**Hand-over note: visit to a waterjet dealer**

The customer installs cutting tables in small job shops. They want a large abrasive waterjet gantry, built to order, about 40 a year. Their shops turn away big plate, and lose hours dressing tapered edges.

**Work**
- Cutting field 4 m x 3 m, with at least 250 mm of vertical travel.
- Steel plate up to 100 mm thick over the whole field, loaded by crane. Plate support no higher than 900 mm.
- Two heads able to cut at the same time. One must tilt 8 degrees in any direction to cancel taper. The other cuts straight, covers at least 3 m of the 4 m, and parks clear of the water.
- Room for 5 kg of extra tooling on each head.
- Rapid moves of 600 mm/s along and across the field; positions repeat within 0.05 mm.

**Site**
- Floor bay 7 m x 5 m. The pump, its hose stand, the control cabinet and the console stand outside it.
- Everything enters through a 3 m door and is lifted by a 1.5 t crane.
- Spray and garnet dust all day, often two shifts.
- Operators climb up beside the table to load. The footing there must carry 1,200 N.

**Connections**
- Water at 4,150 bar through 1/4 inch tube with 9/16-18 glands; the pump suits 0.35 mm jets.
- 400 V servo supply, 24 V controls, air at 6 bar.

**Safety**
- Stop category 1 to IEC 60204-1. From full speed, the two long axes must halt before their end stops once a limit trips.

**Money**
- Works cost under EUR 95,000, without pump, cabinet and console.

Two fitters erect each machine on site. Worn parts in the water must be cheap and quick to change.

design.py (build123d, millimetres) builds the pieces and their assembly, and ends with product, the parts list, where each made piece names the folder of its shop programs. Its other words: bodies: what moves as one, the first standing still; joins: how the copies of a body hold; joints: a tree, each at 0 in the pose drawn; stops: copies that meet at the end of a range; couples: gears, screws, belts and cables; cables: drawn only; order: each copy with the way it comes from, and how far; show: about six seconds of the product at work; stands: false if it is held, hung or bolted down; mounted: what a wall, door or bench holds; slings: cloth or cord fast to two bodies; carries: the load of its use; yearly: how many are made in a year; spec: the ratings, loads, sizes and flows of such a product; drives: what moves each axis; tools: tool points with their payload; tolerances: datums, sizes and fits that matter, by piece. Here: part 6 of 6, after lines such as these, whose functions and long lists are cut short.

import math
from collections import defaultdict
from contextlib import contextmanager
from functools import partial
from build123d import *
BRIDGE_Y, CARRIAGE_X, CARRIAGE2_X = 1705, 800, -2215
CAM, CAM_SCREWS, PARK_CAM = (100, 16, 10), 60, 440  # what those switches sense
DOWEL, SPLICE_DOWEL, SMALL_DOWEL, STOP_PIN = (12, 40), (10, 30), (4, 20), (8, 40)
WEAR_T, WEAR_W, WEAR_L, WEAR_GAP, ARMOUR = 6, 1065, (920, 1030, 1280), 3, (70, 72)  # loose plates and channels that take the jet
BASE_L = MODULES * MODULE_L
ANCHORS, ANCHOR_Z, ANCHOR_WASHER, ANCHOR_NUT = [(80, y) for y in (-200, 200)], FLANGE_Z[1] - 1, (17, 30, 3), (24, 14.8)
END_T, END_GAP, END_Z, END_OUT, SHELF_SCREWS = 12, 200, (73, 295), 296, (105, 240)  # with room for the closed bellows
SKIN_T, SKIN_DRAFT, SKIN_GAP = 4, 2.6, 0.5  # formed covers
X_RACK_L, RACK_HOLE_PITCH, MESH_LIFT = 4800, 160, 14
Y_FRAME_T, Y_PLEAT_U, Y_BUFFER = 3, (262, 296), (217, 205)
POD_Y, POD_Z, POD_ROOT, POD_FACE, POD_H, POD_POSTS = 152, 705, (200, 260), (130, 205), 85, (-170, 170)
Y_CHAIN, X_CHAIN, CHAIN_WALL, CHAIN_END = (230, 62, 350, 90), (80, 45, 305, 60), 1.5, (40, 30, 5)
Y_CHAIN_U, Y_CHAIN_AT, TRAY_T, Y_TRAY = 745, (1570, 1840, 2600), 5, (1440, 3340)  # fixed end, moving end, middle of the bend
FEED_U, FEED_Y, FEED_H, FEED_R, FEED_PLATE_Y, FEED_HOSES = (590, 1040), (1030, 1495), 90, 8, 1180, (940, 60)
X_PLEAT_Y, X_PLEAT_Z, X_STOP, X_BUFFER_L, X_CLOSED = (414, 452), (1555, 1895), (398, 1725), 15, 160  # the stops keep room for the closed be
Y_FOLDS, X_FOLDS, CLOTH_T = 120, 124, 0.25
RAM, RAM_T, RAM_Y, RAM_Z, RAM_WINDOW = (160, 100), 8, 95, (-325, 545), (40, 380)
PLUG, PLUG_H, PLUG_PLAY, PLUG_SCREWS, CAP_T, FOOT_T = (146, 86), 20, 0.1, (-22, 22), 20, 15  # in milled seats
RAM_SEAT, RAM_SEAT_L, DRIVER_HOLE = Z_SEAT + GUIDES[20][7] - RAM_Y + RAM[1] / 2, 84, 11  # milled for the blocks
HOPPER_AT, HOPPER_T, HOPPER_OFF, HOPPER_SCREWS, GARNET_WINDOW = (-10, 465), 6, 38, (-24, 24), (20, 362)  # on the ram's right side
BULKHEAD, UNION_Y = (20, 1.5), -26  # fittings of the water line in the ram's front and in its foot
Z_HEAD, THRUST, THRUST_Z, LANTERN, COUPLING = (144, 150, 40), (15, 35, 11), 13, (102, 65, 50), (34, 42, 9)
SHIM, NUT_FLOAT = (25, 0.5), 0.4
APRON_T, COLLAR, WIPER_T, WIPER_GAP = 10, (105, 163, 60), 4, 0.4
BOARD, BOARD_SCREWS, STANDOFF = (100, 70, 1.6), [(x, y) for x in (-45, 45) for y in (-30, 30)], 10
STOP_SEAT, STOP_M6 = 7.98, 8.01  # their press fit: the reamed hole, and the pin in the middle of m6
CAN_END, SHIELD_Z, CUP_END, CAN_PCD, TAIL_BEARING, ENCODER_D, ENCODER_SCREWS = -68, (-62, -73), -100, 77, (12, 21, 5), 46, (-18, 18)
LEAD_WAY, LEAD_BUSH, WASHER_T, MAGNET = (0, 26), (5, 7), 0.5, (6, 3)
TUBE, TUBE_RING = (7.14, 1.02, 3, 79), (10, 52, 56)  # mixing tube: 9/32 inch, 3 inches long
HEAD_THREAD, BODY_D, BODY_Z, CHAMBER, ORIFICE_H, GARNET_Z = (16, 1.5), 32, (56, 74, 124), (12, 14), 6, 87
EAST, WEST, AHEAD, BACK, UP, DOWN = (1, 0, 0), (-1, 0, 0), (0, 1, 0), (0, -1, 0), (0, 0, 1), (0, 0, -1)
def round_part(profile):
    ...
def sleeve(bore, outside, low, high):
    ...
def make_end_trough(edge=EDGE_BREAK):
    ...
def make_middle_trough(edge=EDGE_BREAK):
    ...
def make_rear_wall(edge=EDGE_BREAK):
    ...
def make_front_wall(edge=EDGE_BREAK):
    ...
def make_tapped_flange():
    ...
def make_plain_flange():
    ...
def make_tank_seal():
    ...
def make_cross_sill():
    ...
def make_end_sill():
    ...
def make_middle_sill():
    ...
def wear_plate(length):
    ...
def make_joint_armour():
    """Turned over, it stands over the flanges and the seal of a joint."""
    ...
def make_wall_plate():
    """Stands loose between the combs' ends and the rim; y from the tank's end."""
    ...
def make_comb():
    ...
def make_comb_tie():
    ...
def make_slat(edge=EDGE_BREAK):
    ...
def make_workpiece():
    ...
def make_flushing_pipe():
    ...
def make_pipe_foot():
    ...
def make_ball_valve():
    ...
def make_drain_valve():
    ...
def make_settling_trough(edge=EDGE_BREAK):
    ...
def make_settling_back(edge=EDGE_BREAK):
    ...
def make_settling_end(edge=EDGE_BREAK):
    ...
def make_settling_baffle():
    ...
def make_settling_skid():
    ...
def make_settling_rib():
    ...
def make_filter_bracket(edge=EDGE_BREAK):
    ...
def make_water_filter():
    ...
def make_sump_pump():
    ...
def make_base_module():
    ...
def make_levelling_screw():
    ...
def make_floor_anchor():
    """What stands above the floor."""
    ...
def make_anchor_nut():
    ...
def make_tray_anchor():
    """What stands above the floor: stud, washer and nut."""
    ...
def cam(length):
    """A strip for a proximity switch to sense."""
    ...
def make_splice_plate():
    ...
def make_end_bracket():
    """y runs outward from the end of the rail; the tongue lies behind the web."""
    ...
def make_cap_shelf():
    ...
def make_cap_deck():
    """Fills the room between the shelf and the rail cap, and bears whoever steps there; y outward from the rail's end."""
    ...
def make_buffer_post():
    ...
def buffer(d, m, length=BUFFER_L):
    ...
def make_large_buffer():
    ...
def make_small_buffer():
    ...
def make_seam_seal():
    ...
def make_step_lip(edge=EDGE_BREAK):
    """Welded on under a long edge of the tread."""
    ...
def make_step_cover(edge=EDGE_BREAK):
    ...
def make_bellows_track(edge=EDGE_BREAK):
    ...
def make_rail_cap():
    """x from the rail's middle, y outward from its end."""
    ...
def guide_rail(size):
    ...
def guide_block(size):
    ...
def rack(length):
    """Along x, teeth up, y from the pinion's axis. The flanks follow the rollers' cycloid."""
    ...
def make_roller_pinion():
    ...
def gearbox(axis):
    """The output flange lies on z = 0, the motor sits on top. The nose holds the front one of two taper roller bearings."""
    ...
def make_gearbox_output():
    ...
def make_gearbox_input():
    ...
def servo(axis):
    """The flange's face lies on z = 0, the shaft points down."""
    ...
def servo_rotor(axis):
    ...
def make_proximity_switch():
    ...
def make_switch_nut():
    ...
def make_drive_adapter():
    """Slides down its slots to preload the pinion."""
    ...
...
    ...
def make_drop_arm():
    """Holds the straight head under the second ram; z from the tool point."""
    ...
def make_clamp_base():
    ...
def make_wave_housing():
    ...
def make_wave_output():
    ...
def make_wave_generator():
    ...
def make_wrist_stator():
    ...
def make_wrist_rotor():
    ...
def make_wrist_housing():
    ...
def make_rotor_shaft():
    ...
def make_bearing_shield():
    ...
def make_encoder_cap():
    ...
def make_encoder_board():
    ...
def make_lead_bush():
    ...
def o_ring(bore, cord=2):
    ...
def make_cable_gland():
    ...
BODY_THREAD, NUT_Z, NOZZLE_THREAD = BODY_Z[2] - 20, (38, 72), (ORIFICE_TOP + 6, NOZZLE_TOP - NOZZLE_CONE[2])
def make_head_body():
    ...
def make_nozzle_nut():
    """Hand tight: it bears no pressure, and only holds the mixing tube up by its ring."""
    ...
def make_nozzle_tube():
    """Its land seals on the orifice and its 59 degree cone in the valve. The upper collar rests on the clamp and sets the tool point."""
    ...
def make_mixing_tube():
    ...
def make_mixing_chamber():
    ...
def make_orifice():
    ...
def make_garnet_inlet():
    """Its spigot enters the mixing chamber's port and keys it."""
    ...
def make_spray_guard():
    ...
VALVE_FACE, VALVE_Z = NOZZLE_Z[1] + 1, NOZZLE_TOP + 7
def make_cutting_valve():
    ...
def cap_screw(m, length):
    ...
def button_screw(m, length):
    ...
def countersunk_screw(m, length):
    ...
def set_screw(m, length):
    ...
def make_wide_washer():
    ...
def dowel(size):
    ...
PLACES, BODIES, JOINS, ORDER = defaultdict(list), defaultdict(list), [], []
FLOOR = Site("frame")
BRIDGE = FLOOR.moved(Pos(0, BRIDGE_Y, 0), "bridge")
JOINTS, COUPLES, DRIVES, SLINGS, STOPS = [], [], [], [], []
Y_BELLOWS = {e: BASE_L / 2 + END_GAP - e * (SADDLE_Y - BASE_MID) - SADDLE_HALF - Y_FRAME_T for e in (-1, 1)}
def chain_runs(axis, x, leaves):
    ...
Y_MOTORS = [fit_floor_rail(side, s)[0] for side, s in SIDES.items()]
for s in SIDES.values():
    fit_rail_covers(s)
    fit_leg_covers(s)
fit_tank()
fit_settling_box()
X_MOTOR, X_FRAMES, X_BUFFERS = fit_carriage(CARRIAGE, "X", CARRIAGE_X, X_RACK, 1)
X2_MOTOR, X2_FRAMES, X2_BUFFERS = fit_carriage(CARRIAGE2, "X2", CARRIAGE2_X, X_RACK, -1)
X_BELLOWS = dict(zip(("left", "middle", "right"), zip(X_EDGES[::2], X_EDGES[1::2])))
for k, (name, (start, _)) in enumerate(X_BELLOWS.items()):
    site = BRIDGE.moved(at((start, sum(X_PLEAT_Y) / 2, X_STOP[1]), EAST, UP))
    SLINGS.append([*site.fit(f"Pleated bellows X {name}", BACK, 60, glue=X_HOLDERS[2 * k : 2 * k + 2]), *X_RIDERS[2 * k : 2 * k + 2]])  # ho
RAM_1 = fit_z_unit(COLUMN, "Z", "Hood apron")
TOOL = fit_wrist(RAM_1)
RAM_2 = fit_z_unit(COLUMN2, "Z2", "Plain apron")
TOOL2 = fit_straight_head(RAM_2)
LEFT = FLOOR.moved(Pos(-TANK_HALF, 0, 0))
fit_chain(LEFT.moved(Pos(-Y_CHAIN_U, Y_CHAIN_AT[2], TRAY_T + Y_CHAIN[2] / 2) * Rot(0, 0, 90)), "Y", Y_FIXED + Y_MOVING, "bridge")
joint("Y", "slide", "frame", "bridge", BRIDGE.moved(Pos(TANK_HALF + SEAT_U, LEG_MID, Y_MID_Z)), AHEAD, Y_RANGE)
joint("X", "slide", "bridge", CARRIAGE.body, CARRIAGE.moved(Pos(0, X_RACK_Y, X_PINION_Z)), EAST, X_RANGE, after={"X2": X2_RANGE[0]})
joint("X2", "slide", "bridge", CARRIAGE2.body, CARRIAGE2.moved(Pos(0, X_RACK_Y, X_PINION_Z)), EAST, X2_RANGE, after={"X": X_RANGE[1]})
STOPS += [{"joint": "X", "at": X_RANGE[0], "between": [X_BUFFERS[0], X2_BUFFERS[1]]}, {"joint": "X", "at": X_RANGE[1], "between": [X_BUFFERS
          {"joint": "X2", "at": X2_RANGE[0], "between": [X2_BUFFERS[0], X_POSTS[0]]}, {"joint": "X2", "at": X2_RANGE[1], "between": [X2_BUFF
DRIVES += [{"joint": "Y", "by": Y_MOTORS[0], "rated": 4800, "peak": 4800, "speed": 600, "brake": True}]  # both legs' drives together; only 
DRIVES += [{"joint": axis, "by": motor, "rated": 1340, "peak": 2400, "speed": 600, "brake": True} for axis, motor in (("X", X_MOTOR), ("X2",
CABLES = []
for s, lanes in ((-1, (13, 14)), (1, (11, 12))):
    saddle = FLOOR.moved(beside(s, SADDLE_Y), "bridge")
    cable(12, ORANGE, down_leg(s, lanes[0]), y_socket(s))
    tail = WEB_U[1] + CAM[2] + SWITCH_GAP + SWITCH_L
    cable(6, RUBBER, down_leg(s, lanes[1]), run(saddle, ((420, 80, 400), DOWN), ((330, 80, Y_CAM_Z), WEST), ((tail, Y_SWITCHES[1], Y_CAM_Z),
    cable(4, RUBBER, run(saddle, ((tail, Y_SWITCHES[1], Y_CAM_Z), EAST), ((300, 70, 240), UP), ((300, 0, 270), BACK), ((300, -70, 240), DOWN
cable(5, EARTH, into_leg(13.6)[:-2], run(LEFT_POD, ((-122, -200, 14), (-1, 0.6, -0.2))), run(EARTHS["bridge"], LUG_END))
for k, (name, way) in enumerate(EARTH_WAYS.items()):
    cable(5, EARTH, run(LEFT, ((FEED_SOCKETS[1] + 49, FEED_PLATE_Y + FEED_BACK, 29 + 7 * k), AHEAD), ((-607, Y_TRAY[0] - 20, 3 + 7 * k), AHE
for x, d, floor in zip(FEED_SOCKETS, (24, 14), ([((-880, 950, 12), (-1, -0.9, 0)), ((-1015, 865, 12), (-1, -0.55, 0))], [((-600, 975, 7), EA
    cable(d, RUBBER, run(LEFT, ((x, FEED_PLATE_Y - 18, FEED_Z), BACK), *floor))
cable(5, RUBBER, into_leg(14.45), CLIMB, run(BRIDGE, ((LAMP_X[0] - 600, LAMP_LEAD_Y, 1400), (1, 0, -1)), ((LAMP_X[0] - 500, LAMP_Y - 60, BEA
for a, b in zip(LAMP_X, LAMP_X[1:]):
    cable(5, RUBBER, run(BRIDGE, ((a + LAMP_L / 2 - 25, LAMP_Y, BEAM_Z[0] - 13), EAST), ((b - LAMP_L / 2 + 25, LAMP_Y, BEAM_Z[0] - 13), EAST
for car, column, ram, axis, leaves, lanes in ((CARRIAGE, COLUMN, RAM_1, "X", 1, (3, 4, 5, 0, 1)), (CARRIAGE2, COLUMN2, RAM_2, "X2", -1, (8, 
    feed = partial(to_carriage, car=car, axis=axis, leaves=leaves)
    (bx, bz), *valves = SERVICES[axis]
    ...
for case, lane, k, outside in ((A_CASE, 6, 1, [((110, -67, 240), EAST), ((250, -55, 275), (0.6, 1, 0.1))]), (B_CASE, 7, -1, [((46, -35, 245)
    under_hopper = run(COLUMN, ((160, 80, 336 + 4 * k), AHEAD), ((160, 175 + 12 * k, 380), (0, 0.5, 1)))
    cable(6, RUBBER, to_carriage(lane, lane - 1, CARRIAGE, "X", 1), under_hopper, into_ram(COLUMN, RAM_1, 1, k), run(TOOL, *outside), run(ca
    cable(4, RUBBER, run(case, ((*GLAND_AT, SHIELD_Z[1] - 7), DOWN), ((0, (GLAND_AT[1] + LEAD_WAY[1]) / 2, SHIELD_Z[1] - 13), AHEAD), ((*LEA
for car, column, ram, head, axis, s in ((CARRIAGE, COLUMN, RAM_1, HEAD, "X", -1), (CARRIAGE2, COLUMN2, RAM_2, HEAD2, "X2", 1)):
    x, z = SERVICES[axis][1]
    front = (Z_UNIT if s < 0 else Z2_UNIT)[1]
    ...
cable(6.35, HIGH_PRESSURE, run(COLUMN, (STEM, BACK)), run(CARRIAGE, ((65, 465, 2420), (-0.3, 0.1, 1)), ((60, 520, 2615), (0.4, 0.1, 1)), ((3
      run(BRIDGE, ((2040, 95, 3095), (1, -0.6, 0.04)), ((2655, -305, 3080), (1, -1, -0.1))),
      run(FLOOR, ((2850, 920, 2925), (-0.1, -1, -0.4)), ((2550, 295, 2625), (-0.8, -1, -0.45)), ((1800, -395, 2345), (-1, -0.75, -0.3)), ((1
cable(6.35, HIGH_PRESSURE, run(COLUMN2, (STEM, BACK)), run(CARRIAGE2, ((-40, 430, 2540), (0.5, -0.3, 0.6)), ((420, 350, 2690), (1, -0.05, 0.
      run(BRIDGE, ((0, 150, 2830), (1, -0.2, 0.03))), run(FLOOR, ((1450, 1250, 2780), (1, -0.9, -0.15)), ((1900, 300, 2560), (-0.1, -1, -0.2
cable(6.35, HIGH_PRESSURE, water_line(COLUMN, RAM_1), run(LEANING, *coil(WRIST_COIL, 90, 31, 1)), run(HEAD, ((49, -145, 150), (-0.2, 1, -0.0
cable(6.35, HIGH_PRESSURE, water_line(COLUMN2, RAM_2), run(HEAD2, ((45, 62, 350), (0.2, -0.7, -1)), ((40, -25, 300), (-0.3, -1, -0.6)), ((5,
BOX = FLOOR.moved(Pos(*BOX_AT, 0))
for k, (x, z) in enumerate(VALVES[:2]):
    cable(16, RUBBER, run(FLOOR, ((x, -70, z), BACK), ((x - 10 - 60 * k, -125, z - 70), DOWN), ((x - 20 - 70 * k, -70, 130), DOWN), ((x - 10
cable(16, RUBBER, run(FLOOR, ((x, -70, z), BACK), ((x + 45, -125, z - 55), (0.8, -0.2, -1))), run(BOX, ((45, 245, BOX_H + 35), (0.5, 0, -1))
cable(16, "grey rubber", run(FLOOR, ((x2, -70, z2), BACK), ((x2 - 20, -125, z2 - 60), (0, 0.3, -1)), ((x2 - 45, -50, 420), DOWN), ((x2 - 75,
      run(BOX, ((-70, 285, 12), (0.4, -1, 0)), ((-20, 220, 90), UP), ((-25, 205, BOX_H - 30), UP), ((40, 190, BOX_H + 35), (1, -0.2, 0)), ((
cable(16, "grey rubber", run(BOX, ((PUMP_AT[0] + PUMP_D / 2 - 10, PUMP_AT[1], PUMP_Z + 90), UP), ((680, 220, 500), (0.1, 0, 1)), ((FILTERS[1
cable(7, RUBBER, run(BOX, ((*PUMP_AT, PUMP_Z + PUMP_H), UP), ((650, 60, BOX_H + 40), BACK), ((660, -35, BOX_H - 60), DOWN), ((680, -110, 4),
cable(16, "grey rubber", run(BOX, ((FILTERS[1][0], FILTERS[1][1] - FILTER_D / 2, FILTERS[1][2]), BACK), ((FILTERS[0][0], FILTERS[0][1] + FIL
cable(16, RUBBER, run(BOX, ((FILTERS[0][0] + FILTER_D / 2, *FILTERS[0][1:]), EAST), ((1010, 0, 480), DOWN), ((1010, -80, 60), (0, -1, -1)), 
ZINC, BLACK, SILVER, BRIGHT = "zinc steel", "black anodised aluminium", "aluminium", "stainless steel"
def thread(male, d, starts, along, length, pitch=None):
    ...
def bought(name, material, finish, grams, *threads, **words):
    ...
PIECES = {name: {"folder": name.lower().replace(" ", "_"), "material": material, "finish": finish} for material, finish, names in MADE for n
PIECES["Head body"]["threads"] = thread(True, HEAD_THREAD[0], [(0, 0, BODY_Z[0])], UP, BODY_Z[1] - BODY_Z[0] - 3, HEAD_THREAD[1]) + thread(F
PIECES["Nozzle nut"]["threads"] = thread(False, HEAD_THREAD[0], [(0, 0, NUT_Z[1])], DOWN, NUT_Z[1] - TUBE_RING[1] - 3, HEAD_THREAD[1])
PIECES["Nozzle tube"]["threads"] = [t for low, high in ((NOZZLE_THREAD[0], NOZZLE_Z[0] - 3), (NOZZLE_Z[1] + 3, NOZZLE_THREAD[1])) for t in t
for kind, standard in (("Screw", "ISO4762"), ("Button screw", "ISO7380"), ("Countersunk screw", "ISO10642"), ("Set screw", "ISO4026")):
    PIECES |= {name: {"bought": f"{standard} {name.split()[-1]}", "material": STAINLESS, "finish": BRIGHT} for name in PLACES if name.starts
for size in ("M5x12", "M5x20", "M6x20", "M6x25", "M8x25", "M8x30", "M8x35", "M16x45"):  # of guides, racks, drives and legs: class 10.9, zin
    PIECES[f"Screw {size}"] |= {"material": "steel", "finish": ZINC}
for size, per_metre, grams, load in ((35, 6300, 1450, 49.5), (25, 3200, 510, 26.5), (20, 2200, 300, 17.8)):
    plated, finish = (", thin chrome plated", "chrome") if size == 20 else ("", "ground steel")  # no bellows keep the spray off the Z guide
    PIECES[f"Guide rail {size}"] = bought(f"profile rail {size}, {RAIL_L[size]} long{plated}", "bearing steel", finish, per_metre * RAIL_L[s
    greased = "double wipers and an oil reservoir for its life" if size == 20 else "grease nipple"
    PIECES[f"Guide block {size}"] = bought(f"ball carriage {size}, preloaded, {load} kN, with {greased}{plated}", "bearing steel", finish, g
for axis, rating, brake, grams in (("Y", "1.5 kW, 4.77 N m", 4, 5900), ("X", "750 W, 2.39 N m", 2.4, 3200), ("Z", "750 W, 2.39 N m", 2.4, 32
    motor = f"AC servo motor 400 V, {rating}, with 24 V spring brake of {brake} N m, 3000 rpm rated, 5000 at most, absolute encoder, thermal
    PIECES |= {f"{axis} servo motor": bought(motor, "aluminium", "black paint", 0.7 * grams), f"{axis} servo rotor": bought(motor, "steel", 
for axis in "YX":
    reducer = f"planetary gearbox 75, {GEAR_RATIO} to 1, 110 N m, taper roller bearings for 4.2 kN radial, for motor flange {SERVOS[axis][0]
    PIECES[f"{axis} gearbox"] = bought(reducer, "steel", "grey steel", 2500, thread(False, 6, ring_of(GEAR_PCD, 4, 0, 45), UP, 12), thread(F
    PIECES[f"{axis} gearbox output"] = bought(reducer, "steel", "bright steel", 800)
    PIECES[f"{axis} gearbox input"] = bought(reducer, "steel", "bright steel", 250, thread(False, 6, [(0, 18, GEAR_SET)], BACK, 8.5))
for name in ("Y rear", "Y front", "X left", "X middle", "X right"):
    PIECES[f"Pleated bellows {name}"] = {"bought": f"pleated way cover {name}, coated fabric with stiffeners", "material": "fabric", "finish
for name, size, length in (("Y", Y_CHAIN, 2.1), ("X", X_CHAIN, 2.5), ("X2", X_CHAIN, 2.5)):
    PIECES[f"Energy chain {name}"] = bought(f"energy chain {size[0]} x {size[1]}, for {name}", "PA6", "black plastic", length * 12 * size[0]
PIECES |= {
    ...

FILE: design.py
    "O-ring": {"bought": "ORING 66x2", "material": "rubber NBR"},
    "Nylon washer": {"bought": "NYLON M3"},
    "Cable gland": {"bought": "GLAND M12"},
    **{name: {"bought": f"ISO2338 {d}x{length}"} for name, (d, length) in (("Dowel", DOWEL), ("Splice dowel", SPLICE_DOWEL), ("Small dowel", SMALL_DOWEL))},
    "Stop pin": bought(f"hardened dowel pin {STOP_PIN[0]} m6 x {STOP_PIN[1]}, steel, ISO 8734", "hardened steel, 60 HRC", "ground steel", 15.8),
    "Cutting valve": bought("waterjet on/off valve 4150 bar, opened by air, shut by its spring, with anti-vibration collet gland", "stainless steel 316", BRIGHT, 1100, thread(False, HEAD_THREAD[0], [(0, 0, VALVE_FACE)], UP, NOZZLE_THREAD[1] + 1.5 - VALVE_FACE, HEAD_THREAD[1])),
    "Water swivel": bought("high-pressure swivel 4150 bar, 90 degrees, for 1/4 inch tube, with anti-vibration collet glands", "stainless steel 316", BRIGHT, 550),
    "Bulkhead elbow": bought("high-pressure bulkhead elbow 4150 bar, for 1/4 inch tube, with anti-vibration collet glands", "stainless steel 316", BRIGHT, 200, thread(True, BULKHEAD[0], [(0, 0, RAM_T - 2)], UP, 12, BULKHEAD[1])),
    "Bulkhead union": bought("high-pressure bulkhead union 4150 bar, for 1/4 inch tube, with anti-vibration collet glands", "stainless steel 316", BRIGHT, 190, thread(True, BULKHEAD[0], [(0, 0, FOOT_T + PLUG_H - 3)], UP, 13, BULKHEAD[1])),
    "Bulkhead nut": bought("lock nut M20 x 1.5", "stainless steel 316", BRIGHT, 20, thread(False, BULKHEAD[0], [(0, 0, 0)], UP, 8, BULKHEAD[1])),
    "Orifice": bought("diamond orifice 0.35 in its mount", "stainless steel 316", BRIGHT, 5),
    "Mixing chamber": bought("carbide mixing chamber", "tungsten carbide", "grey steel", 18),
    "Mixing tube": bought("carbide mixing tube 7.14 x 1.02 x 76", "tungsten carbide", "grey steel", 42),
    "Garnet inlet": bought("garnet hose inlet M8", "stainless steel 316", BRIGHT, 12, thread(True, 8, [(0, 0, 1)], UP, 11)),
    "Spray guard": bought("waterjet spray guard", "rubber", "black rubber", 20),
}


def placed(name, piece):
    return [place * piece for place in PLACES[name]]


if __name__ == "__main__":
    assembly = Compound(
        children=[
            *placed("Pleated bellows Y rear", pleats(Y_BELLOWS[-1], Y_PLEAT_U[1] - Y_PLEAT_U[0], END_Z[1] - END_Z[0], Y_FOLDS)),  # Pleated bellows Y rear
            *placed("Pleated bellows Y front", pleats(Y_BELLOWS[1], Y_PLEAT_U[1] - Y_PLEAT_U[0], END_Z[1] - END_Z[0], Y_FOLDS)),  # Pleated bellows Y front
            *placed("Pleated bellows X right", x_bellows(*X_BELLOWS["right"])),  # Pleated bellows X right
            *placed("Pleated bellows X middle", x_bellows(*X_BELLOWS["middle"])),  # Pleated bellows X middle
            *placed("Pleated bellows X left", x_bellows(*X_BELLOWS["left"])),  # Pleated bellows X left
            *placed("Energy chain Y", cable_chain(Y_CHAIN, Y_CHAIN_AT[2] - Y_CHAIN_AT[0], Y_CHAIN_AT[2] - Y_CHAIN_AT[1])),  # Energy chain Y
            *placed("Energy chain X2", cable_chain(X_CHAIN, *chain_runs("X2", CARRIAGE2_X, -1))),  # Energy chain X2
            *placed("Energy chain X", cable_chain(X_CHAIN, *chain_runs("X", CARRIAGE_X, 1))),  # Energy chain X
            *placed("Base module", make_base_module()),  # Base module
            *placed("Levelling screw", make_levelling_screw()),  # Levelling screw
            *placed("Floor anchor", make_floor_anchor()),  # Floor anchor
            *placed("Anchor washer", round_part(sleeve(*ANCHOR_WASHER[:2], 0, ANCHOR_WASHER[2]))),  # Anchor washer
            *placed("Anchor nut", make_anchor_nut()),  # Anchor nut
            *placed("Splice plate", make_splice_plate()),  # Splice plate
            *placed("Splice dowel", dowel(SPLICE_DOWEL)),  # Splice dowel
            *placed("Limit cam", cam(CAM[0])),  # Limit cam
            *placed("Guide rail 35", guide_rail(35)),  # Guide rail 35
            *placed("Y rack", rack(BASE_L)),  # Y rack
            *placed("Bellows track", make_bellows_track()),  # Bellows track
            *placed("Guide block 35", guide_block(35)),  # Guide block 35
            *placed("Saddle", make_saddle()),  # Saddle
            *placed("Proximity switch", make_proximity_switch()),  # Proximity switch
            *placed("Switch nut", make_switch_nut()),  # Switch nut
            *placed("Y gearbox", gearbox("Y")),  # Y gearbox
            *placed("Y gearbox output", make_gearbox_output()),  # Y gearbox output
            *placed("Y gearbox input", make_gearbox_input()),  # Y gearbox input
            *placed("Drive adapter", make_drive_adapter()),  # Drive adapter
            *placed("Roller pinion", make_roller_pinion()),  # Roller pinion
            *placed("Y servo motor", servo("Y")),  # Y servo motor
            *placed("Y servo rotor", servo_rotor("Y")),  # Y servo rotor
            *placed("Left leg", make_left_leg()),  # Left leg
            *placed("Y bellows frame", make_y_bellows_frame()),  # Y bellows frame
            *placed("End bracket", make_end_bracket()),  # End bracket
            *placed("Cap shelf", make_cap_shelf()),  # Cap shelf
            *placed("Buffer post", make_buffer_post()),  # Buffer post
            *placed("Y buffer", make_large_buffer()),  # Y buffer
            *placed("Right leg", make_right_leg()),  # Right leg
            *placed("Step cover", make_step_cover()),  # Step cover
            *placed("Step lip", make_step_lip()),  # Step lip
            *placed("Seam seal", make_seam_seal()),  # Seam seal
            *placed("Cap deck", make_cap_deck()),  # Cap deck
            *placed("Rail cap", make_rail_cap()),  # Rail cap
            *placed("Wide washer", make_wide_washer()),  # Wide washer
            *placed("Foot cover", make_foot_cover()),  # Foot cover
            *placed("Earth lock washer", make_earth_lock_washer()),  # Earth lock washer
            *placed("Earth lug", make_earth_lug()),  # Earth lug
            *placed("Pod standoff", standoff(6, 13, POD_H - SKIN_T, 10)),  # Pod standoff
            *placed("Leg pod", make_leg_pod()),  # Leg pod
            *placed("End trough", make_end_trough()),  # End trough
            *placed("Rear wall", make_rear_wall()),  # Rear wall
            *placed("Tapped flange", make_tapped_flange()),  # Tapped flange
            *placed("Cross sill", make_cross_sill()),  # Cross sill
            *placed("End sill", make_end_sill()),  # End sill
            *placed("Pipe foot", make_pipe_foot()),  # Pipe foot
            *placed("Ball valve", make_ball_valve()),  # Ball valve
            *placed("Drain valve", make_drain_valve()),  # Drain valve
            *placed("Tank seal", make_tank_seal()),  # Tank seal
            *placed("Middle trough", make_middle_trough()),  # Middle trough
            *placed("Plain flange", make_plain_flange()),  # Plain flange
            *placed("Middle sill", make_middle_sill()),  # Middle sill
            *placed("Front wall", make_front_wall()),  # Front wall
            *placed("Joint armour", make_joint_armour()),  # Joint armour
            *placed("Wear plate", wear_plate(WEAR_L[0])),  # Wear plate
            *placed("Rear wear plate", wear_plate(WEAR_L[1])),  # Rear wear plate
            *placed("Long wear plate", wear_plate(WEAR_L[2])),  # Long wear plate
            *placed("Comb", make_comb()),  # Comb
            *placed("Comb tie", make_comb_tie()),  # Comb tie
            *placed("Wall plate", make_wall_plate()),  # Wall plate
            *placed("Slat", make_slat()),  # Slat
            *placed("Flushing pipe", make_flushing_pipe()),  # Flushing pipe
            *placed("Workpiece", make_workpiece()),  # Workpiece
            *placed("Settling trough", make_settling_trough()),  # Settling trough
            *placed("Settling back", make_settling_back()),  # Settling back
            *placed("Settling baffle", make_settling_baffle()),  # Settling baffle
            *placed("Settling end", make_settling_end()),  # Settling end
            *placed("Settling skid", make_settling_skid()),  # Settling skid
            *placed("Settling rib", make_settling_rib()),  # Settling rib
            *placed("Filter bracket", make_filter_bracket()),  # Filter bracket
            *placed("Water filter", make_water_filter()),  # Water filter
            *placed("Sump pump", make_sump_pump()),  # Sump pump
            *placed("Beam", make_beam()),  # Beam
            *placed("Beam shoe", make_beam_shoe()),  # Beam shoe
            *placed("Beam end", make_beam_end()),  # Beam end
            *placed("End hoop", make_end_hoop()),  # End hoop
            *placed("Rail pad", make_rail_pad()),  # Rail pad
            *placed("Rack bar", make_rack_bar()),  # Rack bar
            *placed("X chain tray", make_x_chain_tray()),  # X chain tray
            *placed("Panel hoop", make_panel_hoop()),  # Panel hoop
            *placed("Bellows guide", make_bellows_guide()),  # Bellows guide
            *placed("Dowel", dowel(DOWEL)),  # Dowel
            *placed("Guide rail 25", guide_rail(25)),  # Guide rail 25
            *placed("Parking cam", cam(PARK_CAM)),  # Parking cam
            *placed("LED lamp", make_led_lamp()),  # LED lamp
            *placed("X rack", rack(X_RACK_L)),  # X rack
            *placed("Guide block 25", guide_block(25)),  # Guide block 25
            *placed("Carriage plate", make_carriage_plate()),  # Carriage plate
            *placed("X gearbox", gearbox("X")),  # X gearbox
            *placed("X gearbox output", make_gearbox_output()),  # X gearbox output
            *placed("X gearbox input", make_gearbox_input()),  # X gearbox input
            *placed("X servo motor", servo("X")),  # X servo motor
            *placed("X servo rotor", servo_rotor("X")),  # X servo rotor
            *placed("X chain arm", make_x_chain_arm()),  # X chain arm
            *placed("X bellows frame", make_x_bellows_frame()),  # X bellows frame
            *placed("Limit flag", make_limit_flag()),  # Limit flag
            *placed("Buffer standoff", standoff(6, 19, BUFFER_STANDOFF, 9)),  # Buffer standoff
            *placed("X buffer", buffer(25, 6, X_BUFFER_L)),  # X buffer
            *placed("Small buffer", make_small_buffer()),  # Small buffer
            *placed("X chain end", chain_end(X_CHAIN)),  # X chain end
            *placed("Z spacer", make_z_spacer()),  # Z spacer
            *placed("Wedge spacer", make_wedge_spacer()),  # Wedge spacer
            *placed("X end bracket", make_x_end_bracket()),  # X end bracket
            *placed("Stop post", make_stop_post()),  # Stop post
            *placed("Fascia", make_fascia()),  # Fascia
            *placed("Bellows ledge", make_bellows_ledge()),  # Bellows ledge
            *placed("Z column", make_z_column()),  # Z column
            *placed("Service plate", make_service_plate()),  # Service plate
            *placed("Board standoff", standoff(3, 5.5, STANDOFF, 6)),  # Board standoff
            *placed("IO board", make_io_board()),  # IO board
            *placed("Garnet hopper", make_garnet_hopper()),  # Garnet hopper
            *placed("Air valve", make_air_valve()),  # Air valve
            *placed("Guide rail 20", guide_rail(20)),  # Guide rail 20
            *placed("Hood apron", make_hood_apron()),  # Hood apron
            *placed("Guide block 20", guide_block(20)),  # Guide block 20
            *placed("Ram", make_ram()),  # Ram
            *placed("Hose grommet", grommet(RAM_WINDOW[0], RAM_T, RAM_WINDOW[0] - 10)),  # Hose grommet
            *placed("Garnet grommet", grommet(GARNET_WINDOW[0], RAM_T, GARNET_WINDOW[0] - 7)),  # Garnet grommet
            *placed("Blanking grommet", grommet(DRIVER_HOLE, RAM_T, 0)),  # Blanking grommet
            *placed("Bulkhead elbow", make_bulkhead_elbow()),  # Bulkhead elbow
            *placed("Bulkhead nut", make_bulkhead_nut()),  # Bulkhead nut
            *placed("Ram cap", make_ram_cap()),  # Ram cap
            *placed("Ball screw", make_ball_screw()),  # Ball screw
            *placed("Ball nut", make_ball_nut()),  # Ball nut
            *placed("Z head", make_z_head()),  # Z head
            *placed("Small dowel", dowel(SMALL_DOWEL)),  # Small dowel
            *placed("Water swivel", make_water_swivel()),  # Water swivel
            *placed("Thrust bearing outer ring", outer_ring(THRUST)),  # Thrust bearing outer ring
            *placed("Thrust bearing inner ring", inner_ring(THRUST)),  # Thrust bearing inner ring
            *placed("Lock nut", make_lock_nut()),  # Lock nut
            *placed("Bearing shim", round_part(sleeve(SHIM[0], THRUST[1] - 0.1, 0, SHIM[1]))),  # Bearing shim
            *placed("Motor lantern", make_motor_lantern()),  # Motor lantern
            *placed("Coupling", make_coupling()),  # Coupling
            *placed("Z servo motor", servo("Z")),  # Z servo motor
            *placed("Z servo rotor", servo_rotor("Z")),  # Z servo rotor
            *placed("Collar standoff", standoff(5, 8, COLLAR[2], 8)),  # Collar standoff
            *placed("Ram collar", make_ram_collar()),  # Ram collar
            *placed("Ram wiper", make_ram_wiper()),  # Ram wiper
            *placed("Ram foot", make_ram_foot()),  # Ram foot
            *placed("Foot bush", make_foot_bush()),  # Foot bush
            *placed("Bulkhead union", make_bulkhead_union()),  # Bulkhead union
            *placed("Wrist arm", make_wrist_arm()),  # Wrist arm
            *placed("Stop pin", dowel((STOP_M6, STOP_PIN[1]))),  # Stop pin
            *placed("Wave reducer", make_wave_housing()),  # Wave reducer
            *placed("Wave reducer output", make_wave_output()),  # Wave reducer output
            *placed("Wave generator", make_wave_generator()),  # Wave generator
            *placed("Wrist housing", make_wrist_housing()),  # Wrist housing
            *placed("Wrist stator", make_wrist_stator()),  # Wrist stator
            *placed("Front O-ring", o_ring(63)),  # Front O-ring
            *placed("Rotor shaft", make_rotor_shaft()),  # Rotor shaft
            *placed("Wrist rotor", make_wrist_rotor()),  # Wrist rotor
            *placed("Encoder magnet", round_part(sleeve(0, MAGNET[0], 0, MAGNET[1]))),  # Encoder magnet
            *placed("Bearing shield", make_bearing_shield()),  # Bearing shield

            *placed("Tail bearing outer ring", outer_ring(TAIL_BEARING)),  # Tail bearing outer ring
            *placed("Tail bearing inner ring", inner_ring(TAIL_BEARING)),  # Tail bearing inner ring
            *placed("Lead bush", make_lead_bush()),  # Lead bush
            *placed("O-ring", o_ring(66)),  # O-ring
            *placed("Nylon washer", round_part(sleeve(3.2, 7, 0, WASHER_T))),  # Nylon washer
            *placed("Encoder board", make_encoder_board()),  # Encoder board
            *placed("Encoder cap", make_encoder_cap()),  # Encoder cap
            *placed("Cable gland", make_cable_gland()),  # Cable gland
            *placed("Wrist link", make_wrist_link()),  # Wrist link
            *placed("Head clamp", make_head_clamp()),  # Head clamp
            *placed("Head body", make_head_body()),  # Head body
            *placed("Mixing chamber", make_mixing_chamber()),  # Mixing chamber
            *placed("Garnet inlet", make_garnet_inlet()),  # Garnet inlet
            *placed("Orifice", make_orifice()),  # Orifice
            *placed("Nozzle tube", make_nozzle_tube()),  # Nozzle tube
            *placed("Cutting valve", make_cutting_valve()),  # Cutting valve
            *placed("Mixing tube", make_mixing_tube()),  # Mixing tube
            *placed("Nozzle nut", make_nozzle_nut()),  # Nozzle nut
            *placed("Spray guard", make_spray_guard()),  # Spray guard
            *placed("Clamp cap", make_clamp_cap()),  # Clamp cap
            *placed("Offset plate", make_offset_plate()),  # Offset plate
            *placed("Plain apron", make_plain_apron()),  # Plain apron
            *placed("Drop arm", make_drop_arm()),  # Drop arm
            *placed("Clamp base", make_clamp_base()),  # Clamp base
            *placed("Y chain tray", make_y_chain_tray()),  # Y chain tray
            *placed("Tray anchor", make_tray_anchor()),  # Tray anchor
            *placed("Feed cover", make_feed_cover()),  # Feed cover
            *placed("Feed plate", make_feed_plate()),  # Feed plate
            *placed("Feed connector", make_feed_connector()),  # Feed connector
            *placed("Feed grommet", grommet(FEED_HOSES[1], TRAY_T, FEED_HOSES[1] - 12)),  # Feed grommet
            *placed("Y chain end", chain_end(Y_CHAIN)),  # Y chain end
            *placed("Y chain arm", make_y_chain_arm()),  # Y chain arm
            *placed("Rear panel", make_rear_panel()),  # Rear panel
            *placed("End panel", make_end_panel()),  # End panel
            *placed("Shoulder cap", make_shoulder_cap()),  # Shoulder cap
            *placed("Z back cover", make_z_back_cover()),  # Z back cover
            *placed("Lower hood bar", make_lower_hood_bar()),  # Lower hood bar
            *placed("Upper hood bar", make_upper_hood_bar()),  # Upper hood bar
            *placed("Z hood", make_z_hood()),  # Z hood
            *placed("Junction cover", make_junction_cover()),  # Junction cover
            *placed("Motor crown", make_motor_crown()),  # Motor crown
            *placed("Crown lid", make_crown_lid()),  # Crown lid
            *placed("Button screw M5x10", button_screw(5, 10)),  # Button screw M5x10
            *placed("Button screw M6x12", button_screw(6, 12)),  # Button screw M6x12
            *placed("Button screw M6x16", button_screw(6, 16)),  # Button screw M6x16
            *placed("Countersunk screw M5x16", countersunk_screw(5, 16)),  # Countersunk screw M5x16
            *placed("Screw M3x6", cap_screw(3, 6)),  # Screw M3x6
            *placed("Screw M3x10", cap_screw(3, 10)),  # Screw M3x10
            *placed("Screw M3x16", cap_screw(3, 16)),  # Screw M3x16
            *placed("Screw M3x25", cap_screw(3, 25)),  # Screw M3x25
            *placed("Screw M3x30", cap_screw(3, 30)),  # Screw M3x30
            *placed("Screw M3x40", cap_screw(3, 40)),  # Screw M3x40
            *placed("Screw M4x10", cap_screw(4, 10)),  # Screw M4x10
            *placed("Screw M4x30", cap_screw(4, 30)),  # Screw M4x30
            *placed("Screw M5x10", cap_screw(5, 10)),  # Screw M5x10
            *placed("Screw M5x12", cap_screw(5, 12)),  # Screw M5x12
            *placed("Screw M5x20", cap_screw(5, 20)),  # Screw M5x20
            *placed("Screw M5x25", cap_screw(5, 25)),  # Screw M5x25
            *placed("Screw M5x90", cap_screw(5, 90)),  # Screw M5x90
            *placed("Screw M6x10", cap_screw(6, 10)),  # Screw M6x10
            *placed("Screw M6x16", cap_screw(6, 16)),  # Screw M6x16
            *placed("Screw M6x20", cap_screw(6, 20)),  # Screw M6x20
            *placed("Screw M6x25", cap_screw(6, 25)),  # Screw M6x25
            *placed("Screw M6x30", cap_screw(6, 30)),  # Screw M6x30
            *placed("Screw M6x40", cap_screw(6, 40)),  # Screw M6x40
            *placed("Screw M6x55", cap_screw(6, 55)),  # Screw M6x55
            *placed("Screw M8x20", cap_screw(8, 20)),  # Screw M8x20
            *placed("Screw M8x25", cap_screw(8, 25)),  # Screw M8x25
            *placed("Screw M8x30", cap_screw(8, 30)),  # Screw M8x30
            *placed("Screw M8x35", cap_screw(8, 35)),  # Screw M8x35
            *placed("Screw M8x50", cap_screw(8, 50)),  # Screw M8x50
            *placed("Screw M8x70", cap_screw(8, 70)),  # Screw M8x70
            *placed("Screw M8x80", cap_screw(8, 80)),  # Screw M8x80
            *placed("Screw M12x30", cap_screw(12, 30)),  # Screw M12x30
            *placed("Screw M16x45", cap_screw(16, 45)),  # Screw M16x45
            *placed("Set screw M6x8", set_screw(6, 8)),  # Set screw M6x8
        ]
    )

product = {
    "name": "Gantry abrasive waterjet, 4 m x 3 m",
    "yearly": 40,
    "pieces": PIECES,
    "bodies": dict(BODIES),
    "joins": JOINS,
    "joints": sorted(JOINTS, key=lambda j: list(BODIES).index(j["moves"])),
    "couples": COUPLES,
    "stops": STOPS,
    "slings": SLINGS,
    "drives": DRIVES,
    "tools": [{"on": f"Mixing tube-{k + 1}", "at": tool.point(0, 0, 0), "payload_kg": 5} for k, tool in enumerate((TOOL, TOOL2))],
    "cables": CABLES,
    "order": ORDER,
    "tolerances": {"together": [["Base module", "Splice plate"]]},  # reamed at erection, from the tank's side, before the tank is set down
    "stands": False,
    # Anchors draw the rails down on their levelling feet, and hold the chain tray and the feed box. The tank and the settling box stand on it by their weight
    "mounted": [f"{piece}-{k + 1}" for piece in ("Levelling screw", "Floor anchor", "Tray anchor", "Cross sill", "Settling skid", "Y chain tray", "Feed cover") for k in range(len(PLACES[piece]))],
    "carries": [{"on": ["Step cover-1"], "newtons": 1200}, {"on": ["Workpiece-1"], "newtons": 10000}],
    "spec": {"grams": 7_430_000, "volts": 400, "flows": [{"of": "water", "bar": 4150, "in": tool.point(0, -28, VALVE_Z), "out": tool.point(0, 0, TUBE[2] + 2), "bore": 0.35} for tool in (TOOL, TOOL2)]},
    "show": [
        {"move": {"Z": 150}, "seconds": 0.6},
        {"move": {"X": -1300, "Y": 450}, "seconds": 1.4},
        {"move": {"Z": -65}, "seconds": 0.6},
        {"move": {"X": -1900, "A": 10, "B": -6}, "seconds": 0.9},
        {"move": {"Y": 650, "A": -6, "B": 10}, "seconds": 0.7},
        {"move": {"X": -1300, "A": -10, "B": -6}, "seconds": 0.9},
        {"move": {"Z": 150, "Z2": 120, "A": 0, "B": 0}, "seconds": 0.6},
        {"move": {"X": 1200, "X2": 2100, "Y": -1200}, "seconds": 1.6},
        {"move": {"Z": -65, "Z2": -65}, "seconds": 0.5},
        {"move": {"Z": 0, "Z2": 0}, "seconds": 0.3},
        {"move": {"X": 0, "X2": 0, "Y": 0}, "seconds": 1.6},
    ],
}
